**Background**

Schools teach engineering with small underwater vehicles that pupils build and then drive in a swimming pool. We want to offer such a vehicle as a kit: an open-frame educational ROV on a tether, steered from the poolside. We extrude pipe and mould plumbing fittings, and would pack the kits ourselves.

**Goals**

- Pupils build it with hand tools. The frame must come apart again for repair.
- It drives ahead and astern, turns both ways, dives and surfaces.
- With the switches released it rises slowly, right side up.
- It carries 50 g of pupils' gear, weighed in water, tied on anywhere along its underside.
- It works 12 m from the poolside and 4 m deep.
- Parts for the vehicle and tether cost us no more than 60 US dollars.

**Constraints**

- Volume: 10,000 kits a year.
- It stores in an open box 330 x 270 x 230 mm inside, with the tether coiled outside. Dry mass without the tether is at most 1.2 kg.
- It plugs into our existing hand box, which has a 12 V, 7 Ah lead battery, a 6.3 A fuse and three reversible circuits with sprung switches. The outlet is an 8P8C jack to IEC 60603-7, with the circuits on pins 1-2, 3-6 and 4-5. The contacts are rated at 1.5 A continuous.
- Full power is about 50 W, all circuits together.
- Pupils will haul it out by the tether. Allow for a 40 N jerk.
- Chlorinated pool water, up to 28 °C.
- Our moulds take straight-drawing cores, not collapsing ones. We have no staff for assembly, so the kits leave us unbuilt.

The designer's answer:

## What the pool and the hand box ask

Three loads size the vehicle:

- **Haul:** 40 N on the tether, so 20 N on each side of the frame.
- **Thrust:** 50 W over three circuits at 12 V is 1.4 A each, just under the 1.5 A contact rating.
- **Lift:** the vehicle must be slightly lighter than water, so every gram of frame has to be paid for in foam.

## A frame that floods

| Choice | Taken | Rejected | Why |
|---|---|---|---|
| Pipe | Half-inch Schedule 40 PVC, 21.34 x 2.77 mm | Three-quarter-inch, 26.67 x 2.87 mm | The 1.55 m of pipe would go from 350 g to 465 g. That costs 33 g of lift in water, a large part of what I have spare under a full load |
| Inside of the pipes | Flooded | Sealed | The bores hold 0.30 litre. Dry joints leak, so up to 0.3 kg of lift would drift away during a lesson |
| Joints | Dry tapered sockets | Cement | Cement can't be undone |
| Front tie between the sides | Raised arch | Pipe across the floor | The arch also carries the vertical thruster. Strapped the same way to a floor pipe, it would reach 13 mm below the base |
| Side thrusters | Outboard | Inboard | The turning arm is 96 mm instead of 44 mm, and the width still fits the box |
| Foam | Two floats on the top rails | One in the middle | A middle float would block the vertical propeller's stream |

The base is a U, closed at the rear. A rectangular hoop stands on each side, and the arch joins the two. Sixteen pipes, ten elbows and four tees make all of it. Each elbow has a 6.35 mm hole in its outer corner. The upper elbows vent upward and the lower front ones drain downward.

## Joints that hold without glue

A socket narrows from 21.44 to 21.13 mm, so a 21.34 mm pipe goes in loosely and wedges over the last 12 mm. Moulding scatter puts the bottom between 21.08 and 21.18 mm. The thinnest pipe, 21.24 mm, is then still 0.06 mm too large for the widest bottom. I estimate 27 N of grip there, against the 20 N of the haul. The thickest pipe in the tightest socket may need 950 N, which means a mallet.

The jerk also bends the rear pipe: 40 N x 140 mm / 4 = 1.4 N m, on a section of 667 mm³, gives 2 MPa.

## Lift and trim

Two foam tubes, 63.5 mm across and 80 mm long, displace 0.45 litre round their rails. In water I expect the PVC to weigh about 190 g and the three thrusters 110 to 160 g. After 14 g for the foam itself, some 85 to 135 g of lift is left. Floats of 70 mm would give 10 x 5.6 - 2 = 54 g less, and a 50 g load could then use up the rest.

The 19 mm bores stretch over the rails and grip. Each rail has 127 mm free between its elbows, so a float can slide 127 - 80 = 47 mm for trim. Both stand at the aft end, with their middles 8 mm ahead of the frame's. At the front they would be 55 mm ahead of it and, with two thrusters aft, float the vehicle nose-up.

A diamond net under the base gives pupils somewhere to tie things. It is bought by the roll and held by ten cable ties.

## Keeping water out of three motors

A machined housing with a lip seal, 30,000 times a year, doesn't suit the cost aim. Instead, each bought motor sits in a moulded canister packed with soft wax. Ribs stop the motor so that 6 mm of wax closes round the shaft. Vinyl stickers keep the wax out of the motor. A knot in the wires behind the cap keeps a pull off the solder joints.

## Thrust through 15 m of thin wire

The tether is 15.2 m of Cat 5e. Its 24 AWG pairs have 2.6 ohm a loop, so 1.4 A drops 3.6 V and leaves the motor 8.4 V.

The propeller is 44.5 mm across with 38 mm pitch. At 3,000 rpm, without slip, its stream leaves at 0.038 x 50 = 1.9 m/s. Thrust is then ½ x 1000 x 0.00156 x 1.9² = 2.8 N.

| Each of the three shafts | Needed | Available |
|---|---|---|
| Motor torque, direct drive | 16 mN m (estimate) | 8 rated, 25 at stall |
| Motor's rear thrust washer, driving ahead or down | 2.8 N | 12 mm² of face, so 0.2 MPa |
| Glue on the shaft | 25 mN m | 54 mm², loaded with 0.4 MPa |
| Pipe's hold against twist | 2.8 N x 25.9 mm = 0.073 N m | 0.58 N m in the two loosest sockets (estimate) |

A gearbox would let the motor run within its rating, but adds cost and another thing to seal. The overload stays open: an endurance run at 16 mN m has to show that the motor lasts, or one rated for that torque must take its place.

One 4.8 mm cable tie straps each canister to its pipe, through two cross holes. The holes aim the thruster, so the pipe must be turned before it is driven home. The vertical propeller clears the floats by 16 mm on each side.

## Materials and processes

| Pieces | Material | Process | What it asks of the shape |
|---|---|---|---|
| Pipes | PVC | Extruded, sawn; three cross-drilled | Square ends |
| Elbow, tee | PVC | Injection moulded | Passages that straight cores can leave |
| Floats | Polyethylene foam | Cut from extruded tube | Constant section |
| Canister | HDPE | Injection moulded, drilled | Draft, and a bead with sloping flanks |
| Cap | LDPE | Injection moulded, drilled | A plug that can flex inward |
| Stickers | PVC film | Die-cut | Flat |
| Coupler | Brass C360 | Turned | Round throughout |
| Propeller | PA6 | Injection moulded | Blades that don't overlap |

Motors, tee nuts, locknuts, ties, net, wax, butyl tape, the tether with its plug and the foam rod for its floats are bought.

## Tether and wires

The tether crosses the middle of the rear pipe under two crossed ties, then makes a loop before its jacket ends. A haul therefore loads the frame and not the wires, as long as the ties don't slip on the jacket. Butyl under tape closes the jacket's end. Three pairs run on to the thrusters, and the spare pair lies coiled on the net.

The tether weighs some 30 - 20 = 10 g a metre in water, so 40 g from 4 m deep, which would hang on the vehicle. It therefore has 15 small floats, the first half a metre from the vehicle and then one every metre. Each is 30 mm of polyethylene foam rod, 22 mm across, slit to its middle and closed round the jacket with a small cable tie. It lifts 11.4 g, less 0.6 g for the tether's room in it and 0.3 g for its own weight, so 10.5 g.

## Building and repairing it

1. Push the base together from the rear, then add the arch, the uprights and the top rails with their floats pushed aft. Tap the joints home.
2. Tie on the net.
3. Sticker each motor, thread its wires through the cap, knot and solder them. Press the motor into the wax, pack the rear and snap in the cap.
4. Fit tee nut, propeller and locknut onto the coupler, and glue the coupler to the clean, roughened shaft.
5. Strap on the thrusters, then seal and tie the tether. Cut and slit the foam rod, and tie a piece to each metre of tether.

One cut tie frees a thruster from its pipe, though its wires stay soldered. A thumb lifts its cap, and the locknut frees the propeller.

## Check against the brief

| Target | Verdict |
|---|---|
| Hand tools; frame comes apart | To be tested; the tightest joints will be stubborn, at up to 950 N. If a mallet doesn't free them, our pipe needs closer limits on its diameter |
| Ahead, astern, turn, dive, surface | Three reversible thrusters provide them; handling to be tested |
| Rises slowly, right side up | To be tested; some 85 to 135 g of lift, so the empty vehicle rises faster than a loaded one. Both floats stand at the aft end of their rails against floating nose-up; they can go no further aft, and whether that is enough has to be tested |
| 50 g anywhere underneath | To be tested. The net gives the places, and 35 to 85 g of lift is left under a full load, but a load near one end will tilt the vehicle. The floats can slide forward to level one at the front; for one at the rear the tilt has to be worked out. The tether's 40 g from 4 m deep is carried by its own floats |
| 12 m reach | Met: at 4 m deep that is √(12² + 4²) = 12.6 m, of 15.2 m of tether |
| 4 m depth | To be tested; the wax round the shaft is the only shaft seal. The 40 kPa down there also squeezes the foam: if the floats shrink by 8%, 0.08 x 450 = 36 g of lift goes, which may be all that a full load leaves. The floats must then be longer: 10 mm more on each adds 54 g, and the rails have room |
| 60 dollars | Not costed; served by standard pipe, dry joints, wax potting and direct drive. The parts' prices have to be added up before release |
| 10,000 a year, unbuilt | Met for the unbuilt kit, as pupils assemble it; output to be tested on the lines |
| Box 330 x 270 x 230 mm | Met: 287 long over the net, 236 wide over the propellers, 201 high |
| 1.2 kg | Met, about 1.0 kg: some 670 g of PVC, 3 x 80 g of thrusters and 45 g of foam, net and small parts |
| Hand box, 50 W | Plug and pins fit. 1.4 A a circuit is an estimate to be tested; a start takes about 2.1 A and a reversal 2.8 A, briefly over the contact rating, and the jack's maker has to say whether it bears that |
| 40 N haul | To be tested; 27 N of grip against 20 N at the loosest joint when new, but PVC relaxes and may use up that margin. If it does, the thinnest pipe must be thicker. The ties must also hold the jacket |
| 28 °C pool | To be tested; the overloaded winding may settle near 100 °C, against 130 °C for its enamel, and the can near 41 °C, against 55 °C for the wax. Chlorine spares PVC and polyethylene, but the nylon ties and propellers and the 420 stainless shaft need a long soak in pool water first |
| Straight cores | Met; the fittings' passages narrow inward, and canister and cap strip over sloping flanks, giving way by 0.3 / 14.3 = 2% |

Three weak spots remain. The propellers have no guards. Each needs one of polyethylene that keeps fingers out, within the 16 mm between the vertical propeller and the floats, and the 17 mm that the box leaves on either side; it will cost some thrust. This need is missed. The guard's gaps, its hold on the canister and the thrust that it takes have to be worked out and tried; a cage closed at both ends would trap a plain straight core, so it probably takes two mouldings. A propeller that is fouled and kept switched on will overheat its motor, so the building instructions must tell pupils to let go of a switch that the vehicle doesn't answer. A short at a thruster draws 12 / 2.6 = 4.6 A, which doesn't blow the 6.3 A fuse, so only letting go of the switch ends it. Each circuit needs a self-resetting fuse behind the tether's plug that carries the contacts' 1.5 A and opens at 4.6 A; such fuses usually open at about twice what they carry, so a stalled motor's 2.1 A would hardly do it, and each motor needs a thermal cut-out as well. This need is missed too. A fuse that has opened runs hot, so it can't lie under butyl and tape like the jacket's end; a housing that bears the heat, splashes and a pull on the tether has to be worked out.

The model below has neither the guards nor the fuses nor the cut-outs yet, and I hold back its release until all three are in it.

design.py (build123d, millimetres) builds the pieces and their assembly, and ends with product, the parts list, where each made piece names the folder of its shop programs. Its other words: bodies: what moves as one, the first standing still; joins: how the copies of a body hold; joints: a tree, each at 0 in the pose drawn; flexible: thin and springy; cables: drawn only; order: each copy with the way it comes from, and how far; show: about six seconds of the product at work; in_place: wound, tied or threaded where it sits; yearly: how many are made in a year; spec: the ratings, loads, sizes and flows of such a product; drives: what moves each axis; tools: tool points with their payload; balances: it walks, flies, swims or balances. Part 1 of 2:

FILE: design.py
"""ROV: a flooded frame of PVC pipe with two floats, a net and three wax-potted thrusters.

x is to port, y aft and z up. A thruster's own z runs out along its shaft, from the canister's base.
"""
import math

from build123d import *


# Pipe: ASTM D1785, half inch, Schedule 40
PIPE_D = 21.34
PIPE_WALL = 2.77
UPRIGHT_L = 127
CROSS_L = 114.3
SIDE_RAIL_L = 101.6
ARCH_LEG_L = 63.5
STUB_L = 38.1  # wholly inside its two fittings
HOLE_D = 6.35  # drain holes and tie holes
TIE_HOLE_PITCH = 31.75
UPRIGHT_SEAT = 60.3  # from the rear upright's lower end to its thruster

# Fittings: tapered sockets, pushed together dry and tapped home with a mallet. A thruster's pipe is turned to its aim before that.
# The sockets have the taper of ASTM D2466 and its least sizes. Moulding scatters by +-0.05 about these: the limits of a bottom are 21.08 and 21.18.
#   One under the standard's 21.13 only grips harder, as the frame takes no cement and no pressure. At a friction of 0.2:
#   loosest, pipe 21.24 in 21.18: 27 N and 0.29 N m a socket, against 20 N of the haul on a rear stub and 0.073 N m of a thruster on two sockets;
#   as drawn: 330 N and 3.5 N m, over 12 mm of the socket;
#   tightest, pipe 21.44 in 21.08: 950 N, and the socket stretches 0.9% of the 1.2% that PVC springs back from.
FITTING_D = 27.5
FACE = 31.75  # centre to face
STOP = 12.7  # centre to pipe stop
SOCKET_MOUTH_D = 21.44
SOCKET_BOTTOM_D = 21.13
SOCKET_LEAD = 0.7
FITTING_EDGE = 0.5
BEND_R = FITTING_D / 2 + 0.5  # of the elbow's centre line
BEND_BORE = 20
BEND_NARROWS, BEND_CREST = 0.9, 1.5  # toward the mitre the passage gets lower, and its crest moves inward
BEND_LEDGE = 1  # wider pipe stop on the inside of the bend
TEE_BLEND = 0.7  # between the branch and the run
TEE_BORE = 19.6
BRANCH_BORE = 18.8
PAD_L, PAD_W, PAD_H, PAD_AT = 15, 7, 0.8, 22.5  # raised pad on one leg of the elbow
DIMPLE_L, DIMPLE_W, DIMPLE_H, DIMPLE_AT, DIMPLE_DRAFT = 6, 3, 0.3, 25.5, 30  # shallow oval in that pad, toward the mouth
SEAM_W, SEAM_H = 0.6, 0.15  # mould seams on both sides of the elbow's other leg and of the tee's branch
DRAIN_ANGLE = 20  # from that leg's line, round the outer corner
DRAFT = 1  # degrees, on moulded faces

# Floats
FLOAT_D = 63.5
FLOAT_BORE = 19  # stretches over the rail
FLOAT_L = 80

# Cable ties: strap width, strap thickness, and the head's length, width and height
BLACK_TIE = 2.5, 1, (5, 4.7, 3.6)
BLUE_TIE = 4.8, 1.3, (8, 7.9, 5.6)
TIE_HEAD_ANGLE = 38  # from the top of the pipe
WIRE_TIE_HEAD_ANGLE = 145  # inboard, beside the wires
CROSSED_ANGLE = 40
BLUE_TIE_BEND = 2

# Frame, between centre lines
NET_T = 0.8
NET_Z = BLACK_TIE[1]
BASE_Z = NET_Z + NET_T + PAD_H + FITTING_D / 2
TOP_Z = BASE_Z + UPRIGHT_L + 2 * STOP
ARCH_Z = BASE_Z + ARCH_LEG_L + 2 * STOP
SIDE_X = CROSS_L / 2 + STOP
UPRIGHT_Y = SIDE_RAIL_L / 2 + STOP
ARCH_Y = -UPRIGHT_Y
REAR_Y = UPRIGHT_Y + STUB_L + 2 * STOP
FRONT_Y = -REAR_Y
TOP_RAIL_L = UPRIGHT_Y - FRONT_Y - 2 * STOP

# Net: diamond mesh, counted in meshes from the rear pipe and from the middle
MESH = SIDE_X / 8
STRAND = 1  # the round strands are drawn square
NET_COLUMNS = 8.5  # to each side
NET_ROWS_AFT, NET_ROWS_AHEAD = 2, 29
NET_FRINGE = 2  # cut strand ends
NET_RISE = 36  # the mesh keeps the curl of its roll and arches up toward the open front
NET_FLAT_Y = 105
NET_SNIP = 30, 16  # cut off each front corner: across and along
NET_GRIP = 6.6  # half the width of mesh that a tie takes
STARBOARD_FITTING_ROWS, PORT_FITTING_ROWS = (3, 5, 9, 27), (3, 27)
STARBOARD_RAIL_ROW, PORT_RAIL_ROW = 14, 15
REAR_TIE_COLUMN = 4
COIL_TIE_COLUMN, COIL_TIE_ROW, COIL_TIE_R = 5.5, 11, 2.15  # holds the spare pair on one crossing of the strands

# Film canister, and its cap that plugs into the mouth and snaps behind a bead
CANISTER_D = 31  # at the mouth
CANISTER_L = 50
CANISTER_WALL = 0.9
CANISTER_FLOOR = 1
CANISTER_DRAFT = 0.55
CANISTER_EDGE = 1.2
CANISTER_SEAT = 22  # from the base to the pipe and the tie
BEAD = 0.3  # inside the mouth; both its flanks slope 30 degrees, so that it strips off the core and a thumb lifts the cap
BEAD_RAMP, BEAD_LAND = 0.5, 0.4
RIBS, RIB_T, RIB_R = 3, 0.9, 11  # the motor's stop, out at the wall, clear of the shaft's seal: count, thickness, inner radius
CENTRE_HOLE_D = 2.38
CAP_D = 32.5  # its flange stands out for the thumb
CAP_WALL = 1.2
CAP_DISH = 3.7  # from the canister's mouth to the plug's end
CAP_DISH_D = 26
CAP_BOSS_D, CAP_BOSS_H = 19, 3
CAP_DIMPLE_D, CAP_DIMPLE_H = 13, 0.3
NECK_GRIP, BAND_GRIP = 0.2, 0.1  # the plug seals twice: interference on the diameter, in the bead and in the bore behind it
CAP_BAND, CAP_LEAD = 0.8, 0.6  # length of that band, and the lead-in on the radius

# Motor, bedded in wax
WAX_SEAL = 6
MOTOR_D, MOTOR_L = 27.4, 31.8
MOTOR_WALL, MOTOR_EDGE = 0.8, 1
MOTOR_BOSS_D, MOTOR_BOSS_H = 8, 1.5
MOTOR_HOLE_D, MOTOR_HOLE_X = 2.2, 8
END_CAP_T, END_CAP_SPIGOT, END_CAP_WALL = 1.5, 5, 1.2
SHAFT_D = 2.31
SHAFT_OUT = 9.5  # beyond the canister
SHAFT_PLAY = 0.04
BUSH_D, BUSH_L = 6, 3
THRUST_D, THRUST_L, END_FLOAT = 4.6, 1, 0.1
MAGNET_BORE, MAGNET_L, MAGNET_ARC = 19.4, 17, 130
CLIP_WIRE, CLIP_L = 0.8, 13
POLES = 3
CORE_D, CORE_L, CORE_AT = 18.6, 12, 12
CORE_HUB_D, TOOTH_W, SHOE_T, SLOT_W = 6, 3.4, 1.5, 1.8
COIL_T, COIL_FROM, COIL_TO = 2.2, 3.2, 6.6
COMMUTATOR_D, COMMUTATOR_L, COLLAR_D, COLLAR_L, SEGMENT_GAP = 5.5, 7, 8, 1.5, 0.4
BRUSH, BRUSH_AT, LEAF_T = 3, 26, 0.2
TERMINAL_X, TERMINAL_W, TERMINAL_T, TERMINAL_L = 8.8, 2.4, 0.4, 3
STICKER_T, STICKER_PLAY, STICKER_HOLE_D = 0.2, 0.3, 3
MOTOR_FRONT = -CANISTER_FLOOR - WAX_SEAL - MOTOR_BOSS_H
MOTOR_REAR = MOTOR_FRONT - MOTOR_L
MOTOR_BORE = MOTOR_D - 2 * MOTOR_WALL

# Propeller stack, on a 4-40 UNC thread
THRUST = 2.8  # newtons, an estimate
THREAD_D, THREAD_PITCH = 2.845, 0.635
COUPLER_D, SLEEVE_L, THREAD_L = 4, 15.5, 16
COUPLER_BORE, COUPLER_DEPTH = 2.4, 8  # glue gap round the shaft, which bottoms in it and keeps it clear of the canister
RELIEF_D, RELIEF_W = 2.1, 1.3
COUPLER_CHAMFER, THREAD_CHAMFER, BORE_LEAD = 0.3, 0.45, 0.3
TEE_NUT_D, TEE_NUT_T = 9.5, 0.8
BARREL_D, BARREL_H = 3.7, 3.6  # above the flange
PRONG_W, PRONG_H = 2, 2.2
LOCKNUT_AF, LOCKNUT_HEX, LOCKNUT_H = 6.35, 2.4, 3.6
PROPELLER_D = 44.5
PROPELLER_PITCH = 38  # left-handed
PROPELLER_BORE = 3.18
HUB_D, HUB_L, HUB_EDGE = 9, 10, 0.4
DOG_SLOT_W, DOG_SLOT_H = 1, 2.6
BARREL_SEAT_D, BARREL_SEAT_H = 3.9, 4
BLADE_OUTLINE = [(3, 2.1), (8, 5.7), (13.5, 7.5), (19.3, 5.5)]  # radius, half width
BLADE_SECTIONS = [(2.8, 2.6, 2.8, 1.2), (6, 5.3, 2.2, 1.1), (10, 7.7, 1.7, 0.9), (14, 8.5, 1.4, 0.7), (18, 8.2, 1.1, 0.7), (23, 6, 0.8, 0.7)]  # radius, half width, middle and edge thickness
COUPLER_Z = SHAFT_OUT - COUPLER_DEPTH
TEE_NUT_Z = COUPLER_Z + SLEEVE_L
TEE_NUT_H = TEE_NUT_T + BARREL_H
HUB_Z = TEE_NUT_Z + TEE_NUT_T

# Tether: stranded Cat 5e with an 8P8C (RJ45) plug
HAUL = 40  # newtons, as the flooded vehicle is jerked out of the water, an estimate
TETHER_D = 5
WIRE_D = 1
PAIR_PITCH, PAIR_OFFSET = 1.1, 1.3  # between a pair's two wires, and from the tether's axis to each pair
WIRE_BEND = 3.6
KNOT_D, KNOT_L, KNOT_COVER = 4.4, 2.5, 0.4
LOOP_R, LOOP_Z = 20, 19.5  # strain-relief loop
LOOP_Y = REAR_Y - PIPE_D / 2 - TETHER_D / 2 - LOOP_R
SEAL_D, SEAL_L, SEAL_Y = 9, 25, 55  # butyl wad under tape on the jacket's end
SEAL_LAP = 19  # of the wad over the jacket
SPARE_R = 9  # coil of the spare pair
WIRE_TIE_Z = BASE_Z + FACE - 2
PLUG_W, PLUG_H, PLUG_L, PLUG_CONTACT_PITCH = 11.68, 6.6, 21.5, 1.02  # the nose fits an 8P8C jack to IEC 60603-7
PLUG_REAR_H, PLUG_REAR_L, PLUG_CABLE_Z, PLUG_LEAD = 8, 6, 3.5, 0.5  # the higher rear part stays outside the jack
CONTACT_L, CONTACT_H = 4, 1  # slots in the nose
LATCH_W, LATCH_L, LATCH_T, LATCH_ANGLE = 3.25, 15, 0.8, 18
SHOULDER_W, SHOULDER_L = 6.1, 5.9  # the latch's shoulders, which lock in that jack
PLUG_AT, PLUG_TURN = (45, 290), -20  # the 15.2 m tether is drawn with a short free length, which ends before its first foam float

ON_BASE = Align.CENTER, Align.CENTER, Align.MIN
HANGING = Align.CENTER, Align.CENTER, Align.MAX
STARBOARD, PORT, AHEAD, AFT, DOWN, UP = (Vector(v) for v in ((-1, 0, 0), (1, 0, 0), (0, -1, 0), (0, 1, 0), (0, 0, -1), (0, 0, 1)))


def tan(degrees):
    return math.tan(math.radians(degrees))


def canister_r(z):
    """The canister's outside radius at z."""
    return CANISTER_D / 2 - (CANISTER_L + z) * tan(CANISTER_DRAFT)


STAND_OFF = PIPE_D / 2 + canister_r(-CANISTER_SEAT)  # from a pipe's axis to its thruster's
THRUSTER_Z = BASE_Z + STOP + UPRIGHT_SEAT


# ---- Frame

def cross_holes(seat, way):
    """Two holes for the thruster's tie, and a spare one half a pitch further along."""
    return [seat + way * share * TIE_HOLE_PITCH for share in (-0.5, 0.5, 1)]


UPRIGHT_HOLES = cross_holes(UPRIGHT_SEAT, -1)
ARCH_HOLES = cross_holes(CROSS_L / 2, 1)


def pipe(length, holes=()):
    with BuildPart() as cut:
        with BuildSketch():
            Circle(PIPE_D / 2)
            Circle(PIPE_D / 2 - PIPE_WALL, mode=Mode.SUBTRACT)
        extrude(amount=length)
        for z in holes:
            with Locations(Plane((0, 0, z), z_dir=(0, 1, 0))):
                Hole(HOLE_D / 2)
    return cut.part


def make_front_upright():
    return pipe(UPRIGHT_L)


def make_rear_upright():
    return pipe(UPRIGHT_L, UPRIGHT_HOLES)


def make_rear_pipe():
    return pipe(CROSS_L)


def make_arch_pipe():
    return pipe(CROSS_L, ARCH_HOLES)


def make_side_rail():
    return pipe(SIDE_RAIL_L)


def make_top_rail():
    return pipe(TOP_RAIL_L)


def make_arch_leg():
    return pipe(ARCH_LEG_L)


def make_stub():
    return pipe(STUB_L)


def socket():
    """The room for a pipe's end, along +X."""
    with BuildPart() as room:
        with BuildSketch():
            Polygon((STOP, 0), (FACE, 0), (FACE, SOCKET_MOUTH_D / 2 + SOCKET_LEAD), (FACE - SOCKET_LEAD, SOCKET_MOUTH_D / 2), (STOP, SOCKET_BOTTOM_D / 2), align=None)
        revolve(axis=Axis.X)
    return room.part


def seams(start):
    """The fine ridges where the cavity's inserts meet, on both sides of a leg along +Y."""
    r = FITTING_D / 2
    with BuildPart() as ridges:
        with BuildSketch(Plane.XZ.offset(-start)):
            for side in (1, -1):
                Polygon((-side * SEAM_W, side * (r - SEAM_H)), (side * SEAM_W, side * (r - SEAM_H)), (0, side * (r + SEAM_H)), align=None)
        extrude(amount=start + FITTING_EDGE - FACE)
    return ridges.part


def elbow_body():
    """The elbow's outside, with legs along +X and +Y."""
    seam = seams(BEND_R)
    with BuildPart() as body:
        with BuildSketch(Plane.YZ.offset(BEND_R)):
            Circle(FITTING_D / 2)
        revolve(axis=Axis((BEND_R, BEND_R, 0), (0, 0, -1)), revolution_arc=90)
        for end in body.faces().filter_by(GeomType.PLANE):
            extrude(end, FACE - BEND_R)
        chamfer(body.faces().filter_by(GeomType.PLANE).edges(), FITTING_EDGE)
        with BuildSketch(Plane.XY.offset(FITTING_D / 2 + PAD_H)):
            with Locations((PAD_AT, 0)):
                RectangleRounded(PAD_L, PAD_W, 1)
        extrude(amount=-PIPE_WALL / 2 - PAD_H, taper=-5 * DRAFT)
        with BuildSketch(Plane.XY.offset(FITTING_D / 2 + PAD_H)):
            with Locations((DIMPLE_AT, 0)):
                SlotOverall(DIMPLE_L, DIMPLE_W)
        extrude(amount=-DIMPLE_H, taper=DIMPLE_DRAFT, mode=Mode.SUBTRACT)
        add(seam)
    return body.part


MITRE = Plane((0, 0, 0), z_dir=(1, -1, 0))
OUTWARD = Vector(-1, 0, 0).rotate(Axis.Z, DRAIN_ANGLE)
DRAIN = Plane(Vector(BEND_R, BEND_R, 0) + OUTWARD * (BEND_R + FITTING_D / 2), z_dir=OUTWARD)


def elbow_room():
    """The socket along +X and its half of the bend: round outside, and sharp in the inner corner so that the core draws."""
    seat = socket()
    with BuildPart() as room:
        for share in (0, 1 / 3, 2 / 3, 1):
            corner = BEND_BORE / 2 - BEND_LEDGE - share * STOP * tan(DRAFT)
            inner = Vector(STOP + share * (corner - STOP), corner)
            outer = Vector(STOP, STOP) + Vector(0, -STOP - BEND_BORE / 2).rotate(Axis.Z, -45 * share)
            across, high = (inner - outer).length, BEND_BORE / 2 - share * BEND_NARROWS
            deep = across * ((BEND_BORE - BEND_LEDGE) / 2 - share * BEND_CREST) / (inner - outer).Y
            with BuildSketch(Plane(inner, x_dir=UP, z_dir=(outer - inner).cross(UP))):
                with BuildLine():
                    EllipticalCenterArc((0, -deep), high, deep, start_angle=0, arc_size=180)
                    EllipticalCenterArc((0, -deep), high, across - deep, start_angle=180, arc_size=180)
                make_face()
        loft()
        add(seat)
    return room.part


def make_elbow():
    outside, room = elbow_body(), elbow_room()
    with BuildPart() as elbow:
        add(outside)
        add(room, mode=Mode.SUBTRACT)
        add(room.mirror(MITRE), mode=Mode.SUBTRACT)
        with Locations(DRAIN):
            Hole(HOLE_D / 2, HOLE_D)
    return elbow.part


def tee_body():
    """The tee's outside: the run along X, the branch along +Y."""
    seam = seams(TEE_BLEND)
    with BuildPart() as body:
        with BuildSketch(Plane.YZ):
            Circle(FITTING_D / 2)
        extrude(amount=FACE, both=True)
        with BuildSketch(Plane.XZ):
            Circle(FITTING_D / 2)
        extrude(amount=-FACE)
        fillet(body.edges().filter_by(GeomType.ELLIPSE), TEE_BLEND)
        chamfer(body.faces().filter_by(GeomType.PLANE).edges(), FITTING_EDGE)
        add(seam)
    return body.part


def tee_room(bore):
    """A socket along +X and its passage to the tee's centre."""
    with BuildPart() as room:
        with BuildSketch():
            Polygon((0, 0), (STOP, 0), (STOP, bore / 2), (0, bore / 2 - STOP * tan(DRAFT)), align=None)
        revolve(axis=Axis.X)
        add(socket())
    return room.part


TEE_PORTS = [(0, TEE_BORE), (180, TEE_BORE), (90, BRANCH_BORE)]


def make_tee():
    outside = tee_body()
    rooms = [Rot(Z=angle) * tee_room(bore) for angle, bore in TEE_PORTS]
    with BuildPart() as tee:
        add(outside)
        for room in rooms:
            add(room, mode=Mode.SUBTRACT)
    return tee.part


def make_float():
    with BuildPart() as foam:
        with BuildSketch():
            Circle(FLOAT_D / 2)
            Circle(FLOAT_BORE / 2, mode=Mode.SUBTRACT)
        extrude(amount=FLOAT_L)
    return foam.part


# ---- Net and ties

def row_y(row):
    return REAR_Y - row * MESH


NET_REAR_Y = row_y(-NET_ROWS_AFT) + NET_FRINGE
NET_FRONT_Y = row_y(NET_ROWS_AHEAD) - NET_FRINGE


NET_FOOT = SIDE_X - MESH


def net_arch(z, rise):
    """The control points of the arch between the rails, z above the net's underside."""
    flank, crown = NET_FOOT - MESH / 2 + z, z + 1.6 * rise
    return (-NET_FOOT, z), (-flank, z), (-flank, crown), (flank, crown), (flank, z), (NET_FOOT, z)


def on_net(x, y):
    """The point on the upper face of the net's arch."""
    arch = Edge.make_bezier(*net_arch(NET_T, NET_RISE * (NET_FLAT_Y - y) / (NET_FLAT_Y - NET_FRONT_Y)))
    return Vector(x, y, NET_Z + arch.find_intersection_points(Axis((x, 0, 0), (0, 1, 0)))[0].Y)


def make_net():
    """Flat under the rails and the rear pipe, arched between the rails, with two interleaved grids of diamonds."""
    edge = NET_COLUMNS * MESH + NET_FRINGE
    opening = MESH / math.sqrt(2) - STRAND
    columns, rows = round(2 * NET_COLUMNS), NET_ROWS_AFT + NET_ROWS_AHEAD
    meshes = [Pos(0, (NET_REAR_Y + NET_FRONT_Y) / 2, NET_RISE / 2) * spot for more in (0, 1)
              for spot in GridLocations(MESH, MESH, columns + 2 - more, rows + 1 + more)]
    with BuildPart() as net:
        for y, rise in ((NET_REAR_Y, 0), (NET_FLAT_Y, 0), (NET_FRONT_Y, NET_RISE)):
            with BuildSketch(Plane.XZ.offset(-y)):
                with BuildLine():
                    for z in (0, NET_T):
                        Line((-edge, z), (-NET_FOOT, z))
                        Bezier(*net_arch(z, rise))
                        Line((NET_FOOT, z), (edge, z))
                    Line((-edge, 0), (-edge, NET_T))
                    Line((edge, 0), (edge, NET_T))
                make_face()
        loft(ruled=True)
        with BuildSketch():
            with Locations((edge, NET_FRONT_Y), (-edge, NET_FRONT_Y)):
                Polygon((NET_SNIP[0], 0), (0, NET_SNIP[1]), (-NET_SNIP[0], 0), (0, -NET_SNIP[1]), align=None)
        extrude(amount=NET_RISE, both=True, mode=Mode.SUBTRACT)
        with Locations(meshes):
            Box(opening, opening, 2 * NET_RISE, rotation=(0, 0, 45), mode=Mode.SUBTRACT)
    return net.solids().sort_by(SortBy.VOLUME)[-1]  # the snips at the corners fall away


def taut_loop(r, bundles, thickness):
    """A strap drawn tight round a circle and round bundles on it, each (half width, reach along y)."""
    with BuildSketch() as inside:
        Circle(r)
        for half, reach in bundles:
            angle = math.atan2(half, abs(reach)) + math.acos(r / math.hypot(half, reach))
            x, y = r * math.sin(angle), math.copysign(r * math.cos(angle), reach)
            corners = [(0, 0), (x, y), (half, reach), (-half, reach), (-x, y)]
            Polygon(*(corners if reach > 0 else corners[::-1]), align=None)
    with BuildSketch() as loop:
        offset(inside.sketch, thickness)
        add(inside.sketch, mode=Mode.SUBTRACT)
    return loop.sketch


def tie_head(tie):
    """The ratchet head, standing on z = 0, with the tail cut flush in its slot."""
    width, thickness, head = tie
    with BuildPart() as block:
        Box(*head, align=ON_BASE)
        fillet(block.edges().filter_by(Axis.Z), thickness)
        with BuildSketch(block.faces().sort_by(Axis.Z)[-1]):
            Rectangle(2 * thickness, width + thickness / 2)
            Rectangle(thickness, width, mode=Mode.SUBTRACT)
        extrude(amount=-head[2] / 3, mode=Mode.SUBTRACT)
    return block.part


def black_tie(r, bundles, head_angle):
    """A closed tie round the z axis; its head stands head_angle from +y."""
    width, thickness, _ = BLACK_TIE
    loop, head = taut_loop(r, bundles, thickness), tie_head(BLACK_TIE)
    with BuildPart() as tie:
        extrude(loop, width / 2, both=True)
        with Locations(Rot(Z=head_angle) * Pos(0, r + thickness / 4) * Rot(X=-90)):
            add(head)
    return tie.part


NET_BUNDLE = NET_GRIP, NET_Z - BASE_Z
TIED_FITTING_R = FITTING_D / 2 + SEAM_H


def make_fitting_tie():
    return black_tie(TIED_FITTING_R, [NET_BUNDLE], TIE_HEAD_ANGLE)


def make_pipe_tie():
    return black_tie(PIPE_D / 2, [NET_BUNDLE], TIE_HEAD_ANGLE)


def make_wire_tie():
    return black_tie(TIED_FITTING_R, [((PAIR_PITCH + WIRE_D) / 2, -FITTING_D / 2 - WIRE_D)], WIRE_TIE_HEAD_ANGLE)


def make_coil_tie():
    return black_tie(COIL_TIE_R, [], 0)


def make_loop_tie():
    return black_tie(PIPE_D / 2, [(TETHER_D / 2, -PIPE_D / 2 - TETHER_D)], 90)


def crossed_tie(bundles, slant):
    """A tie that lies slantwise round the rear pipe and over the tether."""
    width, thickness, _ = BLACK_TIE
    loop, head = taut_loop(PIPE_D / 2, bundles, thickness), tie_head(BLACK_TIE)
    side = PIPE_D / 2 + thickness / 4
    with BuildPart() as tie:
        extrude(loop, PIPE_D, both=True)
        Box(3 * PIPE_D, 3 * PIPE_D, width, rotation=(0, slant, 0), mode=Mode.INTERSECT)
        with Locations(Plane((side, 0, -side * tan(slant)), x_dir=(0, 1, 0), z_dir=(1, 0, 0))):
            add(head)
    return tie.part


TETHER_BUNDLE = 0.9 * TETHER_D, PIPE_D / 2 + TETHER_D


def make_lower_tether_tie():
    return crossed_tie([TETHER_BUNDLE], CROSSED_ANGLE)


def make_upper_tether_tie():
    width, thickness, _ = BLACK_TIE
    return crossed_tie([(TETHER_BUNDLE[0], TETHER_BUNDLE[1] + thickness), (width, -PIPE_D / 2 - thickness)], -CROSSED_ANGLE)


def make_thruster_tie():
    """The pipe lies along X, and the canister along Z on its +Y side."""
    width, thickness, _ = BLUE_TIE
    r = canister_r(-CANISTER_SEAT)
    head = tie_head(BLUE_TIE)
    with BuildPart() as tie:
        with BuildSketch():
            with BuildSketch(mode=Mode.PRIVATE) as inside:
                with BuildLine():
                    FilletPolyline((-r, STAND_OFF), (-r, -PIPE_D / 2), (r, -PIPE_D / 2), (r, STAND_OFF), radius=BLUE_TIE_BEND)
                    CenterArc((0, STAND_OFF), r, 0, 180)
                make_face()
            offset(inside.sketch, thickness)
            add(inside.sketch, mode=Mode.SUBTRACT)
        extrude(amount=width / 2, both=True)
        with Locations(Pos(r + thickness / 2, -PIPE_D / 2) * Rot(X=90)):
            add(head)
    return tie.part


# ---- Canister, cap and potting

def bore_r(depth):
    """The canister's inside radius, so deep in from its mouth."""
    return canister_r(depth - CANISTER_L) - CANISTER_WALL


BEAD_L = 2 * BEAD_RAMP + BEAD_LAND
BEAD_R = bore_r(0) - BEAD
MOTOR_STOP = MOTOR_FRONT + STICKER_T


def canister_room():
    """The inside of the canister, less its bead and the ribs that stop the motor."""
    bead = [(bore_r(0), 0), (BEAD_R, BEAD_RAMP), (BEAD_R, BEAD_RAMP + BEAD_LAND), (bore_r(BEAD_L), BEAD_L)]
    with BuildPart() as room:
        with BuildSketch(Plane.XZ) as half:
            Polygon((0, -CANISTER_L), *((r, depth - CANISTER_L) for r, depth in bead), (bore_r(CANISTER_L - CANISTER_FLOOR), -CANISTER_FLOOR), (0, -CANISTER_FLOOR), align=None)
            fillet(half.vertices().group_by(Axis.Y)[-1].sort_by(Axis.X)[-1], CANISTER_EDGE - CANISTER_WALL / 2)
        revolve(axis=Axis.Z)
        with BuildSketch(Plane.XY.offset(MOTOR_STOP)):
            with PolarLocations(RIB_R, RIBS, 90):
                Rectangle(CANISTER_D / 2 - RIB_R, RIB_T, align=(Align.MIN, Align.CENTER))
        extrude(amount=-MOTOR_STOP, taper=-CANISTER_DRAFT, mode=Mode.SUBTRACT)
    return room.part


def canister_moulding():
    room = canister_room()
    with BuildPart() as cup:
        with BuildSketch(Plane.XZ) as half:
            Polygon((0, -CANISTER_L), (CANISTER_D / 2, -CANISTER_L), (canister_r(0), 0), (0, 0), align=None)
            fillet(half.vertices().group_by(Axis.Y)[-1].sort_by(Axis.X)[-1], CANISTER_EDGE)
        revolve(axis=Axis.Z)
        add(room, mode=Mode.SUBTRACT)
    return cup.part


def make_canister():
    moulding = canister_moulding()
    with BuildPart() as canister:
        add(moulding)
        Hole(CENTRE_HOLE_D / 2)
    return canister.part


CAP_R = CAP_D / 2
CAP_FLOOR = CAP_DISH - CAP_WALL  # the cap's z = 0 lies on the canister's mouth, and +z points into it
CAP_CROWN = CAP_FLOOR - CAP_BOSS_H
CAP_CEILING = CAP_CROWN + CAP_WALL
BAND_END = BEAD_L + CAP_BAND


def cap_end():
    """The half section of the face that presses on the wax, from the axis out to the plug's lead-in."""
    boss = CAP_BOSS_D / 2 - CAP_WALL
    return [(0, CAP_CEILING), (boss - CAP_WALL / 4, CAP_CEILING), (boss, CAP_DISH), (bore_r(BAND_END) - CAP_LEAD, CAP_DISH)]


def cap_inside():
    """That face, the band, the flank that presses behind the bead and draws the flange down, the neck, and the flange's underside."""
    band = [(bore_r(depth) + BAND_GRIP / 2, depth) for depth in (BAND_END, BEAD_L)]
    neck = [(BEAD_R + NECK_GRIP / 2, depth) for depth in (BEAD_RAMP + BEAD_LAND, BEAD_RAMP)]
    return [*cap_end(), *band, *neck, (bore_r(0) + BAND_GRIP / 2, 0), (CAP_R, 0)]


def cap_moulding():
    dish, boss, dimple, lean = CAP_DISH_D / 2, CAP_BOSS_D / 2, CAP_DIMPLE_D / 2, CAP_WALL / 4
    outside = [(CAP_R - CAP_WALL * tan(DRAFT), -CAP_WALL), (dish + lean / 2, -CAP_WALL), (dish - lean / 2, CAP_FLOOR), (boss, CAP_FLOOR), (boss - lean, CAP_CROWN),
               (dimple + CAP_DIMPLE_H, CAP_CROWN), (dimple, CAP_CROWN + CAP_DIMPLE_H), (0, CAP_CROWN + CAP_DIMPLE_H)]
    with BuildPart() as cap:
        with BuildSketch(Plane.XZ) as half:
            Polygon(*(cap_inside() + outside)[::-1], align=None)
            fillet([half.vertices().sort_by_distance(corner)[0] for corner in outside[:5]], CAP_WALL / 2)
        revolve(axis=Axis.Z)
    return cap.part


def make_cap():
    moulding = cap_moulding()
    with BuildPart() as cap:
        add(moulding)
        Hole(CENTRE_HOLE_D / 2)
    return cap.part


def make_front_sticker():
    with BuildPart() as sticker:
        with BuildSketch():
            Circle(MOTOR_D / 2 - MOTOR_EDGE)
            Circle((MOTOR_BOSS_D + STICKER_PLAY) / 2, mode=Mode.SUBTRACT)
        extrude(amount=STICKER_T)
    return sticker.part


TERMINALS = [(-TERMINAL_X, 0), (TERMINAL_X, 0)]


def make_rear_sticker():
    with BuildPart() as sticker:
        with BuildSketch():
            Circle(MOTOR_D / 2)
            Circle((MOTOR_BOSS_D + STICKER_PLAY) / 2, mode=Mode.SUBTRACT)
            with Locations(*TERMINALS):
                Circle(STICKER_HOLE_D / 2, mode=Mode.SUBTRACT)
        extrude(amount=STICKER_T)
    return sticker.part


def make_front_wax():
    """The seal that closes on the shaft as this is pushed through it, and the film that is squeezed up round the motor."""
    room = canister_room()
    with BuildPart() as wax:
        add(room)
        with Locations((0, 0, MOTOR_REAR - STICKER_T)):
            Cylinder(CANISTER_D, CANISTER_L, align=HANGING, mode=Mode.SUBTRACT)
        with BuildSketch(Plane.XY.offset(MOTOR_STOP)):
            Circle(MOTOR_D / 2)
        extrude(amount=-CANISTER_L, mode=Mode.SUBTRACT)
        with Locations((0, 0, MOTOR_FRONT)):
            Cylinder(MOTOR_BOSS_D / 2, MOTOR_BOSS_H, align=ON_BASE, mode=Mode.SUBTRACT)
        Hole(SHAFT_D / 2)
    return wax.part


KNOT_Z = -CANISTER_L + CAP_CEILING + KNOT_COVER
LEAD_Z = MOTOR_REAR - TERMINAL_L + 0.6 * WIRE_D  # where a wire meets its terminal


def leads():
    """The room that the two wires take, from the cap's hole to the terminals."""
    start = -CANISTER_L - CAP_WALL
    with BuildPart() as wires:
        with BuildLine(Plane.XZ):
            FilletPolyline((PAIR_PITCH / 2, start), (PAIR_PITCH / 2, LEAD_Z), (TERMINAL_X, LEAD_Z), radius=WIRE_BEND)
        with BuildSketch(Plane((PAIR_PITCH / 2, 0, start))):
            Circle(WIRE_D / 2)
        sweep()
        mirror(about=Plane.YZ)
    return wires.part


def knot_lump():
    """The overhand knot, too thick for the cap's hole, as one rounded lump"""
    with BuildPart() as lump:
        with Locations((0, 0, KNOT_Z)):
            Cylinder(KNOT_D / 2, KNOT_L, align=ON_BASE)
        fillet(lump.edges().filter_by(GeomType.CIRCLE), WIRE_D / 2)
    return lump.part


def make_wire_knot():
    lump, wires = knot_lump(), leads()
    with BuildPart() as knot:
        add(lump)
        add(wires, mode=Mode.SUBTRACT)
    return knot.part


def make_rear_wax():
    """Packed round the knot, each wire and the terminals, and 3 mm deep over their tips. The cap squeezes it up to its band and out through its hole."""
    band, top = BAND_END + CAP_LEAD / 4, CANISTER_L + MOTOR_REAR - STICKER_T
    hole, crown = CENTRE_HOLE_D / 2, CAP_CROWN + CAP_DIMPLE_H
    outline = [(0, crown), (hole, crown), (hole, CAP_CEILING), *cap_end()[1:], (bore_r(band), band), (bore_r(top), top), (0, top)]
    lump, wires = knot_lump(), leads()
    with BuildPart() as wax:
        with BuildSketch(Plane.XZ):
            Polygon(*((r, depth - CANISTER_L) for r, depth in outline), align=None)
        revolve(axis=Axis.Z)
        with Locations((0, 0, MOTOR_REAR)):
            Cylinder(MOTOR_BOSS_D / 2, MOTOR_BOSS_H, align=HANGING, mode=Mode.SUBTRACT)
            with Locations(*TERMINALS):
                Box(TERMINAL_T, TERMINAL_W, TERMINAL_L, align=HANGING, mode=Mode.SUBTRACT)
        add(lump, mode=Mode.SUBTRACT)
        add(wires, mode=Mode.SUBTRACT)
    return wax.part


# ---- Motor, one bought unit. Its z = 0 is the can's front face

CAN_L = MOTOR_L - END_CAP_T
CLIP_X = (MOTOR_BORE + MAGNET_BORE) / 4 * math.cos(math.radians(MAGNET_ARC / 2))
CLIP_Y = (MOTOR_BORE + MAGNET_BORE) / 4 * math.sin(math.radians(MAGNET_ARC / 2))
FRONT_BUSH_Z = MOTOR_BOSS_H - BUSH_L
REAR_BUSH_Z = -MOTOR_L - MOTOR_BOSS_H
COMMUTATOR_Z = REAR_BUSH_Z + BUSH_L + END_FLOAT + THRUST_L


def ring(outside, bore, length):
    with BuildPart() as part:
        Cylinder(outside / 2, length, align=ON_BASE)
        Hole(bore / 2)
    return part.part


def make_motor_can():
    with BuildPart() as can:
        Cylinder(MOTOR_D / 2, CAN_L, align=HANGING)
        fillet(can.edges().sort_by(Axis.Z)[-1], MOTOR_EDGE)
        with Locations((0, 0, -MOTOR_WALL)):
            Cylinder(MOTOR_BORE / 2, CAN_L, align=HANGING, mode=Mode.SUBTRACT)
        Cylinder(MOTOR_BOSS_D / 2, MOTOR_BOSS_H, align=ON_BASE)
        Hole(BUSH_D / 2)
        with Locations((-MOTOR_HOLE_X, 0), (MOTOR_HOLE_X, 0)):
            Hole(MOTOR_HOLE_D / 2)
    return can.part


def make_motor_end_cap():
    with BuildPart() as cap:
        Cylinder(MOTOR_D / 2, END_CAP_T, align=ON_BASE)
        Cylinder(MOTOR_BOSS_D / 2, MOTOR_BOSS_H, align=HANGING)
        with BuildSketch(Plane.XY.offset(END_CAP_T)):
            Circle(MOTOR_BORE / 2)
            Circle(MOTOR_BORE / 2 - END_CAP_WALL, mode=Mode.SUBTRACT)
        extrude(amount=END_CAP_SPIGOT)
        Hole(BUSH_D / 2)
        with Locations(*TERMINALS):
            Box(TERMINAL_T, TERMINAL_W, 2 * END_CAP_T, mode=Mode.SUBTRACT)
    return cap.part


def make_motor_magnet():
    with BuildPart() as magnet:
        with BuildSketch(Plane.XZ.rotated((0, 0, -MAGNET_ARC / 2))):
            with Locations(((MOTOR_BORE + MAGNET_BORE) / 4, 0)):
                Rectangle((MOTOR_BORE - MAGNET_BORE) / 2, MAGNET_L)
        revolve(axis=Axis.Z, revolution_arc=MAGNET_ARC)
    return magnet.part


def make_motor_magnet_clip():
    x = CLIP_X - CLIP_WIRE / 2 / math.sin(math.radians(MAGNET_ARC / 2))
    with BuildPart() as clip:
        with BuildLine():
            FilletPolyline((-x, 0, -CLIP_L / 2), (-x, 0, CLIP_L / 2), (x, 0, CLIP_L / 2), (x, 0, -CLIP_L / 2), radius=0.8 * x)
        with BuildSketch(Plane((-x, 0, -CLIP_L / 2))):
            Circle(CLIP_WIRE / 2)
        sweep()
    return clip.part


def make_motor_bush():
    return ring(BUSH_D, SHAFT_D + SHAFT_PLAY, BUSH_L)


def make_motor_thrust_washer():
    return ring(THRUST_D, SHAFT_D, THRUST_L)


def make_motor_terminal():
    """A solder tag, and the leaf arm that carries its brush."""
    back = COMMUTATOR_D / 2 + BRUSH
    with BuildPart() as terminal:
        with Locations((TERMINAL_X, 0, -MOTOR_L - TERMINAL_L)):
            Box(TERMINAL_T, TERMINAL_W, TERMINAL_L + MOTOR_L - BRUSH_AT + BRUSH / 2, align=ON_BASE)
        with BuildSketch(Plane.XY.offset(-BRUSH_AT)):
            with BuildLine(mode=Mode.PRIVATE) as arm:
                FilletPolyline((TERMINAL_X, 0), (TERMINAL_X, back + LEAF_T / 2), (-BRUSH / 2, back + LEAF_T / 2), radius=BRUSH / 2)
            trace(arm.line, line_width=LEAF_T)
        extrude(amount=BRUSH / 2, both=True)
    return terminal.part


def make_motor_brush():
    with BuildPart() as brush:
        with BuildSketch(Plane.XY.offset(-BRUSH_AT)):
            Rectangle(BRUSH, COMMUTATOR_D / 2 + BRUSH, align=(Align.CENTER, Align.MIN))
            Circle((COMMUTATOR_D + SHAFT_PLAY) / 2, mode=Mode.SUBTRACT)
        extrude(amount=BRUSH / 2, both=True)
    return brush.part


def make_motor_shaft():
    with BuildPart() as shaft:
        with Locations((0, 0, SHAFT_OUT - MOTOR_FRONT)):
            Cylinder(SHAFT_D / 2, SHAFT_OUT - MOTOR_FRONT - REAR_BUSH_Z - BUSH_L / 6, align=HANGING)
        chamfer(shaft.edges().filter_by(GeomType.CIRCLE), COUPLER_CHAMFER)
    return shaft.part


def make_motor_core():
    with BuildPart() as core:
        with BuildSketch():
            Circle(CORE_D / 2)
            Circle(CORE_D / 2 - SHOE_T, mode=Mode.SUBTRACT)
            with PolarLocations(CORE_D / 2, POLES, 180 / POLES):
                Rectangle(4 * SHOE_T, SLOT_W, mode=Mode.SUBTRACT)
            with PolarLocations(0, POLES):
                Rectangle((CORE_D - SHOE_T) / 2, TOOTH_W, align=(Align.MIN, Align.CENTER))
            Circle(CORE_HUB_D / 2)
            Circle(SHAFT_D / 2, mode=Mode.SUBTRACT)
        extrude(amount=CORE_L / 2, both=True)
    return core.part


def make_motor_coil():
    with BuildPart() as coil:
        with BuildSketch(Plane.YZ.offset(COIL_FROM)):
            RectangleRounded(TOOTH_W + 2 * COIL_T, CORE_L + 2 * COIL_T, COIL_T)
            Rectangle(TOOTH_W, CORE_L, mode=Mode.SUBTRACT)
        extrude(amount=COIL_TO - COIL_FROM)
    return coil.part


def make_motor_commutator():
    with BuildPart() as commutator:
        Cylinder(COMMUTATOR_D / 2, COMMUTATOR_L, align=ON_BASE)
        with PolarLocations(COMMUTATOR_D / 2, POLES):
            Box(2 * SEGMENT_GAP, SEGMENT_GAP, COMMUTATOR_L, align=ON_BASE, mode=Mode.SUBTRACT)
        with Locations((0, 0, COMMUTATOR_L)):
            Cylinder(COLLAR_D / 2, COLLAR_L, align=ON_BASE)
        Hole(SHAFT_D / 2)
    return commutator.part


# ---- Propeller stack

COUPLER_L = SLEEVE_L + THREAD_L
DRILL_POINT = COUPLER_BORE / 2 / tan(59)


def make_coupler():
    r, thread, bore = COUPLER_D / 2, THREAD_D / 2, COUPLER_BORE / 2
    with BuildPart() as coupler:
        with BuildSketch(Plane.XZ):
            Polygon((bore + BORE_LEAD, 0), (r - COUPLER_CHAMFER, 0), (r, COUPLER_CHAMFER), (r, SLEEVE_L),
                    (RELIEF_D / 2, SLEEVE_L), (RELIEF_D / 2, SLEEVE_L + RELIEF_W), (thread, SLEEVE_L + RELIEF_W),
                    (thread, COUPLER_L - THREAD_CHAMFER), (thread - THREAD_CHAMFER, COUPLER_L), (0, COUPLER_L),
                    (0, COUPLER_DEPTH + DRILL_POINT), (bore, COUPLER_DEPTH), (bore, BORE_LEAD), align=None)
        revolve(axis=Axis.Z)
    return coupler.part


def make_tee_nut():
    r = TEE_NUT_D / 2
    with BuildPart() as nut:
        Cylinder(r, TEE_NUT_T, align=ON_BASE)
        Cylinder(BARREL_D / 2, TEE_NUT_H, align=ON_BASE)
        for angle in (90, 270):  # each prong is lanced from the flange and bent up
            with BuildSketch(Plane.XY.rotated((0, 0, angle))):
                Polygon((r - PRONG_W, TEE_NUT_T / 2), (r + TEE_NUT_T, TEE_NUT_T / 2), (r - TEE_NUT_T / 2, PRONG_H), align=None)
            extrude(amount=TEE_NUT_T, mode=Mode.SUBTRACT)
            with BuildSketch(Plane.XZ.rotated((0, 0, angle))):
                Polygon((r - PRONG_W, TEE_NUT_T), (HUB_D / 2, TEE_NUT_T), (HUB_D / 2, TEE_NUT_T + PRONG_H), align=None)
            extrude(amount=TEE_NUT_T / 2, both=True)
        Hole(THREAD_D / 2)
    return nut.part


def make_locknut():
    with BuildPart() as nut:
        with BuildSketch():
            RegularPolygon(LOCKNUT_AF / 2, 6, major_radius=False)
        extrude(amount=LOCKNUT_HEX)
        Cylinder(0.47 * LOCKNUT_AF, LOCKNUT_H, align=ON_BASE)  # the collar round the nylon ring
        fillet(nut.faces().sort_by(Axis.Z)[-1].edges(), (LOCKNUT_H - LOCKNUT_HEX) / 2)
        Hole(THREAD_D / 2)
    return nut.part


def helix_z(angle):
    """The height of the blade's middle surface, so many degrees from the blade's own axis."""
    return HUB_L / 2 - PROPELLER_PITCH * angle / 360


def blade():
    """One blade along +X: a helical sheet that thins toward its rim, trimmed to the oval outline."""
    with BuildPart() as fin:
        for x, half, middle, edge in BLADE_SECTIONS:
            spots = [(half * k / 3, helix_z(math.degrees(math.atan2(half * k / 3, x))), middle - (middle - edge) * (k / 3) ** 2) for k in range(-3, 4)]
            with BuildSketch(Plane.YZ.offset(x)):
                with BuildLine():
                    face, back = (Spline([(y, z + side * t / 2) for y, z, t in spots]) for side in (1, -1))
                    Line(face @ 0, back @ 0)
                    Line(face @ 1, back @ 1)
                make_face()
        loft()
        with BuildSketch():
            with BuildLine():
                rim = Spline([(x, -y) for x, y in BLADE_OUTLINE] + [(PROPELLER_D / 2, 0)] + BLADE_OUTLINE[::-1])
                Line(rim @ 1, rim @ 0)
            make_face()
        extrude(amount=HUB_L, mode=Mode.INTERSECT)
    return fin.part


def make_propeller():
    one_blade = blade()
    r, bore, seat, draft = HUB_D / 2, PROPELLER_BORE / 2, BARREL_SEAT_D / 2, tan(0.6 * DRAFT)
    with BuildPart() as propeller:
        with BuildSketch(Plane.XZ) as half:
            Polygon((0, 0), (r - draft * HUB_L / 2, 0), (r, HUB_L / 2), (r - draft * HUB_L / 2, HUB_L), (0, HUB_L), align=None)
            fillet(half.vertices().group_by(Axis.Y)[-1].sort_by(Axis.X)[-1], HUB_EDGE)
        revolve(axis=Axis.Z)
        with PolarLocations(0, 2):
            add(one_blade)
        with BuildSketch(Plane.XZ):  # the bore, with a seat for the tee nut's barrel
            Polygon((0, 0), (seat + BORE_LEAD, 0), (seat + draft * BARREL_SEAT_H, BORE_LEAD), (seat, BARREL_SEAT_H),
                    (bore + draft * (HUB_L - BARREL_SEAT_H), BARREL_SEAT_H), (bore, HUB_L), (0, HUB_L), align=None)
        revolve(axis=Axis.Z, mode=Mode.SUBTRACT)
        Box(DOG_SLOT_W, 2 * HUB_D, DOG_SLOT_H, align=ON_BASE, mode=Mode.SUBTRACT)  # takes its prongs
    return propeller.part


# ---- Tether

def make_jacket_seal():
    """Kneaded over the jacket's end and between the eight wires, so that no water gets up the tether, which carries it."""
    with BuildPart() as wad:
        Cylinder(SEAL_D / 2, SEAL_L, align=ON_BASE)
        chamfer(wad.edges().filter_by(GeomType.CIRCLE), (SEAL_D - TETHER_D) / 3)
        Cylinder(TETHER_D / 2, SEAL_LAP, align=ON_BASE, mode=Mode.SUBTRACT)
        with PolarLocations(PAIR_OFFSET, 4):
            with GridLocations(0, PAIR_PITCH, 1, 2):
                Hole(WIRE_D / 2)
    return wad.part

def make_tether_plug():
    """The cable enters at y = 0, and the nose points along +y."""
    from_rear, from_nose = (Align.CENTER, Align.MIN, Align.MIN), (Align.CENTER, Align.MAX)
    with BuildPart() as plug:
        Box(PLUG_W, PLUG_L, PLUG_H, align=from_rear)
        chamfer(plug.faces().sort_by(Axis.Y)[-1].edges(), PLUG_LEAD)
        Box(PLUG_W, PLUG_REAR_L, PLUG_REAR_H, align=from_rear)
        with Locations(Plane((0, 0, PLUG_CABLE_Z), z_dir=(0, -1, 0))):
            Hole(TETHER_D / 2, PLUG_L / 2)
        with Locations((0, PLUG_L, 0)):
            with GridLocations(PLUG_CONTACT_PITCH, 0, 8, 1):
                Box(PLUG_CONTACT_PITCH / 2, 2 * CONTACT_L, 2 * CONTACT_H, mode=Mode.SUBTRACT)
        with BuildSketch(Plane(Pos(0, PLUG_L - PLUG_LEAD, PLUG_H - LATCH_T / 2) * Rot(X=-LATCH_ANGLE))):
            Rectangle(SHOULDER_W, (SHOULDER_L - PLUG_LEAD) / math.cos(math.radians(LATCH_ANGLE)), align=from_nose)
            Rectangle(LATCH_W, LATCH_L, align=from_nose)
        extrude(amount=LATCH_T)
    return plug.part


# ---- Places

def place(at, x, z):
    return Plane(at, x_dir=x, z_dir=z).location


def fitting(at, first, second):
    """A place whose own x and y run along first and second."""
    return place(at, first, first.cross(second))


def seated(centre, way, across=None):
    """A pipe that stands on the stop of the fitting at centre; its cross holes run along the third axis."""
    return Plane(Vector(centre) + way * STOP, x_dir=across, z_dir=way).location


SIDES = -SIDE_X, SIDE_X
INWARD = PORT, STARBOARD
ELBOWS = [*(fitting((x, REAR_Y, BASE_Z), way, AHEAD) for x, way in zip(SIDES, INWARD)),
          *(fitting((x, FRONT_Y, BASE_Z), UP, AFT) for x in SIDES),
          *(fitting((x, ARCH_Y, ARCH_Z), DOWN, way) for x, way in zip(SIDES, INWARD)),
          *(fitting((x, UPRIGHT_Y, TOP_Z), DOWN, AHEAD) for x in SIDES),
          *(fitting((x, FRONT_Y, TOP_Z), DOWN, AFT) for x in SIDES)]

# Each thruster: its pipe's axis under the canister, the way from there to the canister, its shaft, and the side of the tie's head
MOUNTS = {"starboard": (Vector(-SIDE_X, UPRIGHT_Y, THRUSTER_Z), STARBOARD, AFT, DOWN),
          "port": (Vector(SIDE_X, UPRIGHT_Y, THRUSTER_Z), PORT, AFT, DOWN),
          "vertical": (Vector(0, ARCH_Y, ARCH_Z), AFT, UP, STARBOARD)}
BLADE_ANGLES = 68, 68, 150
THRUSTERS = [place(seat + out * STAND_OFF + shaft * CANISTER_SEAT, PORT, shaft) for seat, out, shaft, head in MOUNTS.values()]
MOTORS = [at * Pos(Z=MOTOR_FRONT) for at in THRUSTERS]
ROTORS = [at * Rot(Z=angle) for at, angle in zip(MOTORS, BLADE_ANGLES)]
STACKS = [at * Rot(Z=angle) for at, angle in zip(THRUSTERS, BLADE_ANGLES)]
PLUG = Pos(*PLUG_AT) * Rot(Z=PLUG_TURN)
COIL_X, COIL_Y = COIL_TIE_COLUMN * MESH, row_y(COIL_TIE_ROW)
DOWN_NET = (on_net(COIL_X + STRAND, COIL_Y) - on_net(COIL_X - STRAND, COIL_Y)).normalized()

if __name__ == "__main__":
    stub, side_rail, arch_leg, top_rail = make_stub(), make_side_rail(), make_arch_leg(), make_top_rail()
    front_upright, rear_upright = make_front_upright(), make_rear_upright()
    elbow, tee, foam = make_elbow(), make_tee(), make_float()
    fitting_tie, pipe_tie, wire_tie, thruster_tie = make_fitting_tie(), make_pipe_tie(), make_wire_tie(), make_thruster_tie()
    canister, cap, front_wax, rear_wax, knot = make_canister(), make_cap(), make_front_wax(), make_rear_wax(), make_wire_knot()
    front_sticker, rear_sticker = make_front_sticker(), make_rear_sticker()
    can, end_cap, magnet, clip, bush = make_motor_can(), make_motor_end_cap(), make_motor_magnet(), make_motor_magnet_clip(), make_motor_bush()
    terminal, brush, washer = make_motor_terminal(), make_motor_brush(), make_motor_thrust_washer()
    shaft, core, coil, commutator = make_motor_shaft(), make_motor_core(), make_motor_coil(), make_motor_commutator()
    coupler, tee_nut, propeller, locknut = make_coupler(), make_tee_nut(), make_propeller(), make_locknut()
    assembly = Compound(children=[
        seated((-SIDE_X, REAR_Y, BASE_Z), PORT) * make_rear_pipe(),  # Rear pipe-1
        seated((-SIDE_X, ARCH_Y, ARCH_Z), PORT, UP) * make_arch_pipe(),  # Arch pipe-1
        *[seated((x, y, BASE_Z), AHEAD) * stub for y in (REAR_Y, ARCH_Y) for x in SIDES],  # Stub
        *[seated((x, UPRIGHT_Y, BASE_Z), AHEAD) * side_rail for x in SIDES],  # Side rail
        *[seated((x, ARCH_Y, BASE_Z), UP) * arch_leg for x in SIDES],  # Arch leg
        *[seated((x, FRONT_Y, BASE_Z), UP) * front_upright for x in SIDES],  # Front upright
        *[seated((x, UPRIGHT_Y, BASE_Z), UP, AFT) * rear_upright for x in SIDES],  # Rear upright
        *[seated((x, FRONT_Y, TOP_Z), AFT) * top_rail for x in SIDES],  # Top rail
        *[at * elbow for at in ELBOWS],  # Elbow
        *[fitting((x, y, BASE_Z), AFT, UP) * tee for y in (UPRIGHT_Y, ARCH_Y) for x in SIDES],  # Tee
        *[place((x, UPRIGHT_Y - FACE - FLOAT_L, TOP_Z), PORT, AFT) * foam for x in SIDES],  # Float
        Pos(Z=NET_Z) * make_net(),  # Net-1
        *[fitting((-SIDE_X, row_y(row), BASE_Z), way, UP) * fitting_tie for row, way in zip(STARBOARD_FITTING_ROWS, (PORT, STARBOARD) * 2)],  # Fitting tie
        *[fitting((SIDE_X, row_y(row), BASE_Z), PORT, UP) * fitting_tie for row in PORT_FITTING_ROWS],  # Fitting tie
        *[fitting((x, row_y(row), BASE_Z), PORT, UP) * pipe_tie for x, row in zip(SIDES, (STARBOARD_RAIL_ROW, PORT_RAIL_ROW))],  # Pipe tie
        *[fitting((side * REAR_TIE_COLUMN * MESH, REAR_Y, BASE_Z), AHEAD, UP) * pipe_tie for side in (-1, 1)],  # Pipe tie
        *[fitting((side * SIDE_X, UPRIGHT_Y, WIRE_TIE_Z), Vector(side, -1, 0), Vector(side, 1, 0)) * wire_tie for side in (-1, 1)],  # Wire tie
        fitting((0, REAR_Y, BASE_Z), AFT, UP) * make_lower_tether_tie(),  # Lower tether tie-1
        fitting((0, REAR_Y, BASE_Z), AFT, UP) * make_upper_tether_tie(),  # Upper tether tie-1
        fitting((LOOP_R, REAR_Y, BASE_Z), DOWN, AFT) * make_loop_tie(),  # Loop tie-1
        place(on_net(COIL_X, COIL_Y), AFT, DOWN_NET) * make_coil_tie(),  # Coil tie-1
        place((0, SEAL_Y, LOOP_Z), PORT, AHEAD) * make_jacket_seal(),  # Jacket seal-1
        PLUG * make_tether_plug(),  # Tether plug-1
        *[fitting(seat, head, out) * thruster_tie for seat, out, way, head in MOUNTS.values()],  # Thruster tie
        *[at * canister for at in THRUSTERS],  # Canister
        *[at * Pos(Z=-CANISTER_L) * cap for at in THRUSTERS],  # Cap
        *[at * front_wax for at in THRUSTERS],  # Front wax
        *[at * rear_wax for at in THRUSTERS],  # Rear wax
        *[at * knot for at in THRUSTERS],  # Wire knot
        *[at * front_sticker for at in MOTORS],  # Front sticker
        *[at * Pos(Z=-MOTOR_L - STICKER_T) * rear_sticker for at in MOTORS],  # Rear sticker
        *[at * can for at in MOTORS],  # Motor can
        *[at * Pos(Z=-MOTOR_L) * end_cap for at in MOTORS],  # Motor end cap
        *[at * Pos(Z=-CORE_AT) * Rot(Z=angle) * magnet for at in MOTORS for angle in (0, 180)],  # Motor magnet
        *[at * Pos(0, CLIP_Y, -CORE_AT) * clip for at in MOTORS],  # Motor magnet clip
        *[at * Pos(Z=z) * bush for at in MOTORS for z in (FRONT_BUSH_Z, REAR_BUSH_Z)],  # Motor bush
        *[at * Rot(Z=angle) * terminal for at in MOTORS for angle in (0, 180)],  # Motor terminal
        *[at * Rot(Z=angle) * brush for at in MOTORS for angle in (0, 180)],  # Motor brush
        *[at * shaft for at in ROTORS],  # Motor shaft
        *[at * Pos(Z=-CORE_AT) * core for at in ROTORS],  # Motor core
        *[at * Pos(Z=-CORE_AT) * Rot(Z=360 * k / POLES) * coil for at in ROTORS for k in range(POLES)],  # Motor coil
        *[at * Pos(Z=COMMUTATOR_Z) * commutator for at in ROTORS],  # Motor commutator
        *[at * Pos(Z=z - THRUST_L) * washer for at in ROTORS for z in (FRONT_BUSH_Z - END_FLOAT, COMMUTATOR_Z)],  # Motor thrust washer
        *[at * Pos(Z=COUPLER_Z) * coupler for at in STACKS],  # Coupler
        *[at * Pos(Z=TEE_NUT_Z) * tee_nut for at in STACKS],  # Tee nut
        *[at * Pos(Z=HUB_Z) * propeller for at in STACKS],  # Propeller
        *[at * Pos(Z=HUB_Z + HUB_L) * locknut for at in STACKS],  # Locknut
    ])


# ---- Cables

def cable(d, finish, stations):
    return {"d": d, "finish": finish, "through": [["frame", list(Vector(at)), list(Vector(way).normalized())] for at, way, *_ in stations]}


def pair(colour, stations, thruster=None):
    """Two cores through stations (place, heading, across), and on through a thruster's cap to its terminals. Their twist is left out"""
    cores = []
    for side, finish in ((1, colour), (-1, "white plastic")):
        run = [(Vector(at) + Vector(across).normalized() * side * PAIR_PITCH / 2, way) for at, way, across in stations]
        if thruster:
            own = Plane(thruster)
            out = own.x_dir * math.copysign(1, side * own.x_dir.dot(Vector(stations[-1][2])))
            run += [(own.origin + out * x + own.z_dir * z, way) for x, z, way in (
                (PAIR_PITCH / 2, -CANISTER_L - 2 * CAP_WALL, own.z_dir), (PAIR_PITCH / 2, LEAD_Z - WIRE_BEND, own.z_dir),
                (PAIR_PITCH / 2 + WIRE_BEND, LEAD_Z, out), (TERMINAL_X - TERMINAL_T / 2, LEAD_Z, out))]
        cores.append(cable(WIRE_D, finish, run))
    return cores


JACKET_END = SEAL_Y - SEAL_LAP


def from_jacket(way, across):
    return [(Vector(0, y, LOOP_Z) + way * PAIR_OFFSET, AHEAD, across) for y in (JACKET_END, SEAL_Y - SEAL_L - WIRE_D)]


def side_pair(side):
    """Over the net, up the rear tee under its tie, and round to the cap."""
    foot = Vector(side * SIDE_X, UPRIGHT_Y, WIRE_TIE_Z) - Vector(side, 1, 0).normalized() * (FITTING_D + WIRE_D) / 2
    return from_jacket(PORT * side, UP) + [
        ((side * 16, 18, 23), (side, 0, 0.25), (0, 1, 1)),
        ((side * 45, 39, 30), (side, 1, 0.35), (-side, 1, 0)),
        *((foot + UP * z, UP, (-side, 1, 0)) for z in (-2, 2)),
        ((side * 66, 42, THRUSTER_Z - 14), (side * 0.5, -0.7, 1), (-side, 0.4, 0.8)),
        ((side * 86, 24, THRUSTER_Z + 1), (side, -0.2, 0), UP),
        ((side * (SIDE_X + STAND_OFF), 30, THRUSTER_Z), AFT, (-side, 0, 0.6))]


VERTICAL_PAIR = from_jacket(UP, PORT) + [((0, 0, 31), (0, -1, 0.55), PORT), ((0, ARCH_Y + STAND_OFF, ARCH_Z - 40), UP, PORT)]


def spare_coil(angle):
    """The spare pair's place, heading and outward way, so many degrees round its coil from the tie; each turn lies on the one before."""
    def spot(a):
        return on_net(COIL_X + SPARE_R * math.sin(a), COIL_Y - SPARE_R * (1 - math.cos(a))) + UP * WIRE_D * (0.55 + a / math.tau)

    a = math.radians(angle)
    way = spot(a + 0.1) - spot(a - 0.1)
    return spot(a), way, DOWN_NET.cross(AFT).cross(way)


SPARE_PAIR = from_jacket(DOWN, PORT) + [
    (on_net(14, 16) + UP * WIRE_D, PORT, AFT), (on_net(34, 27) + UP * WIRE_D, (1, 0.55, -0.15), (-0.55, 1, 0)), *map(spare_coil, range(0, 630, 90))]
OVER_PIPE = BASE_Z + PIPE_D / 2 + TETHER_D / 2
INTO_PLUG = Plane(PLUG).y_dir
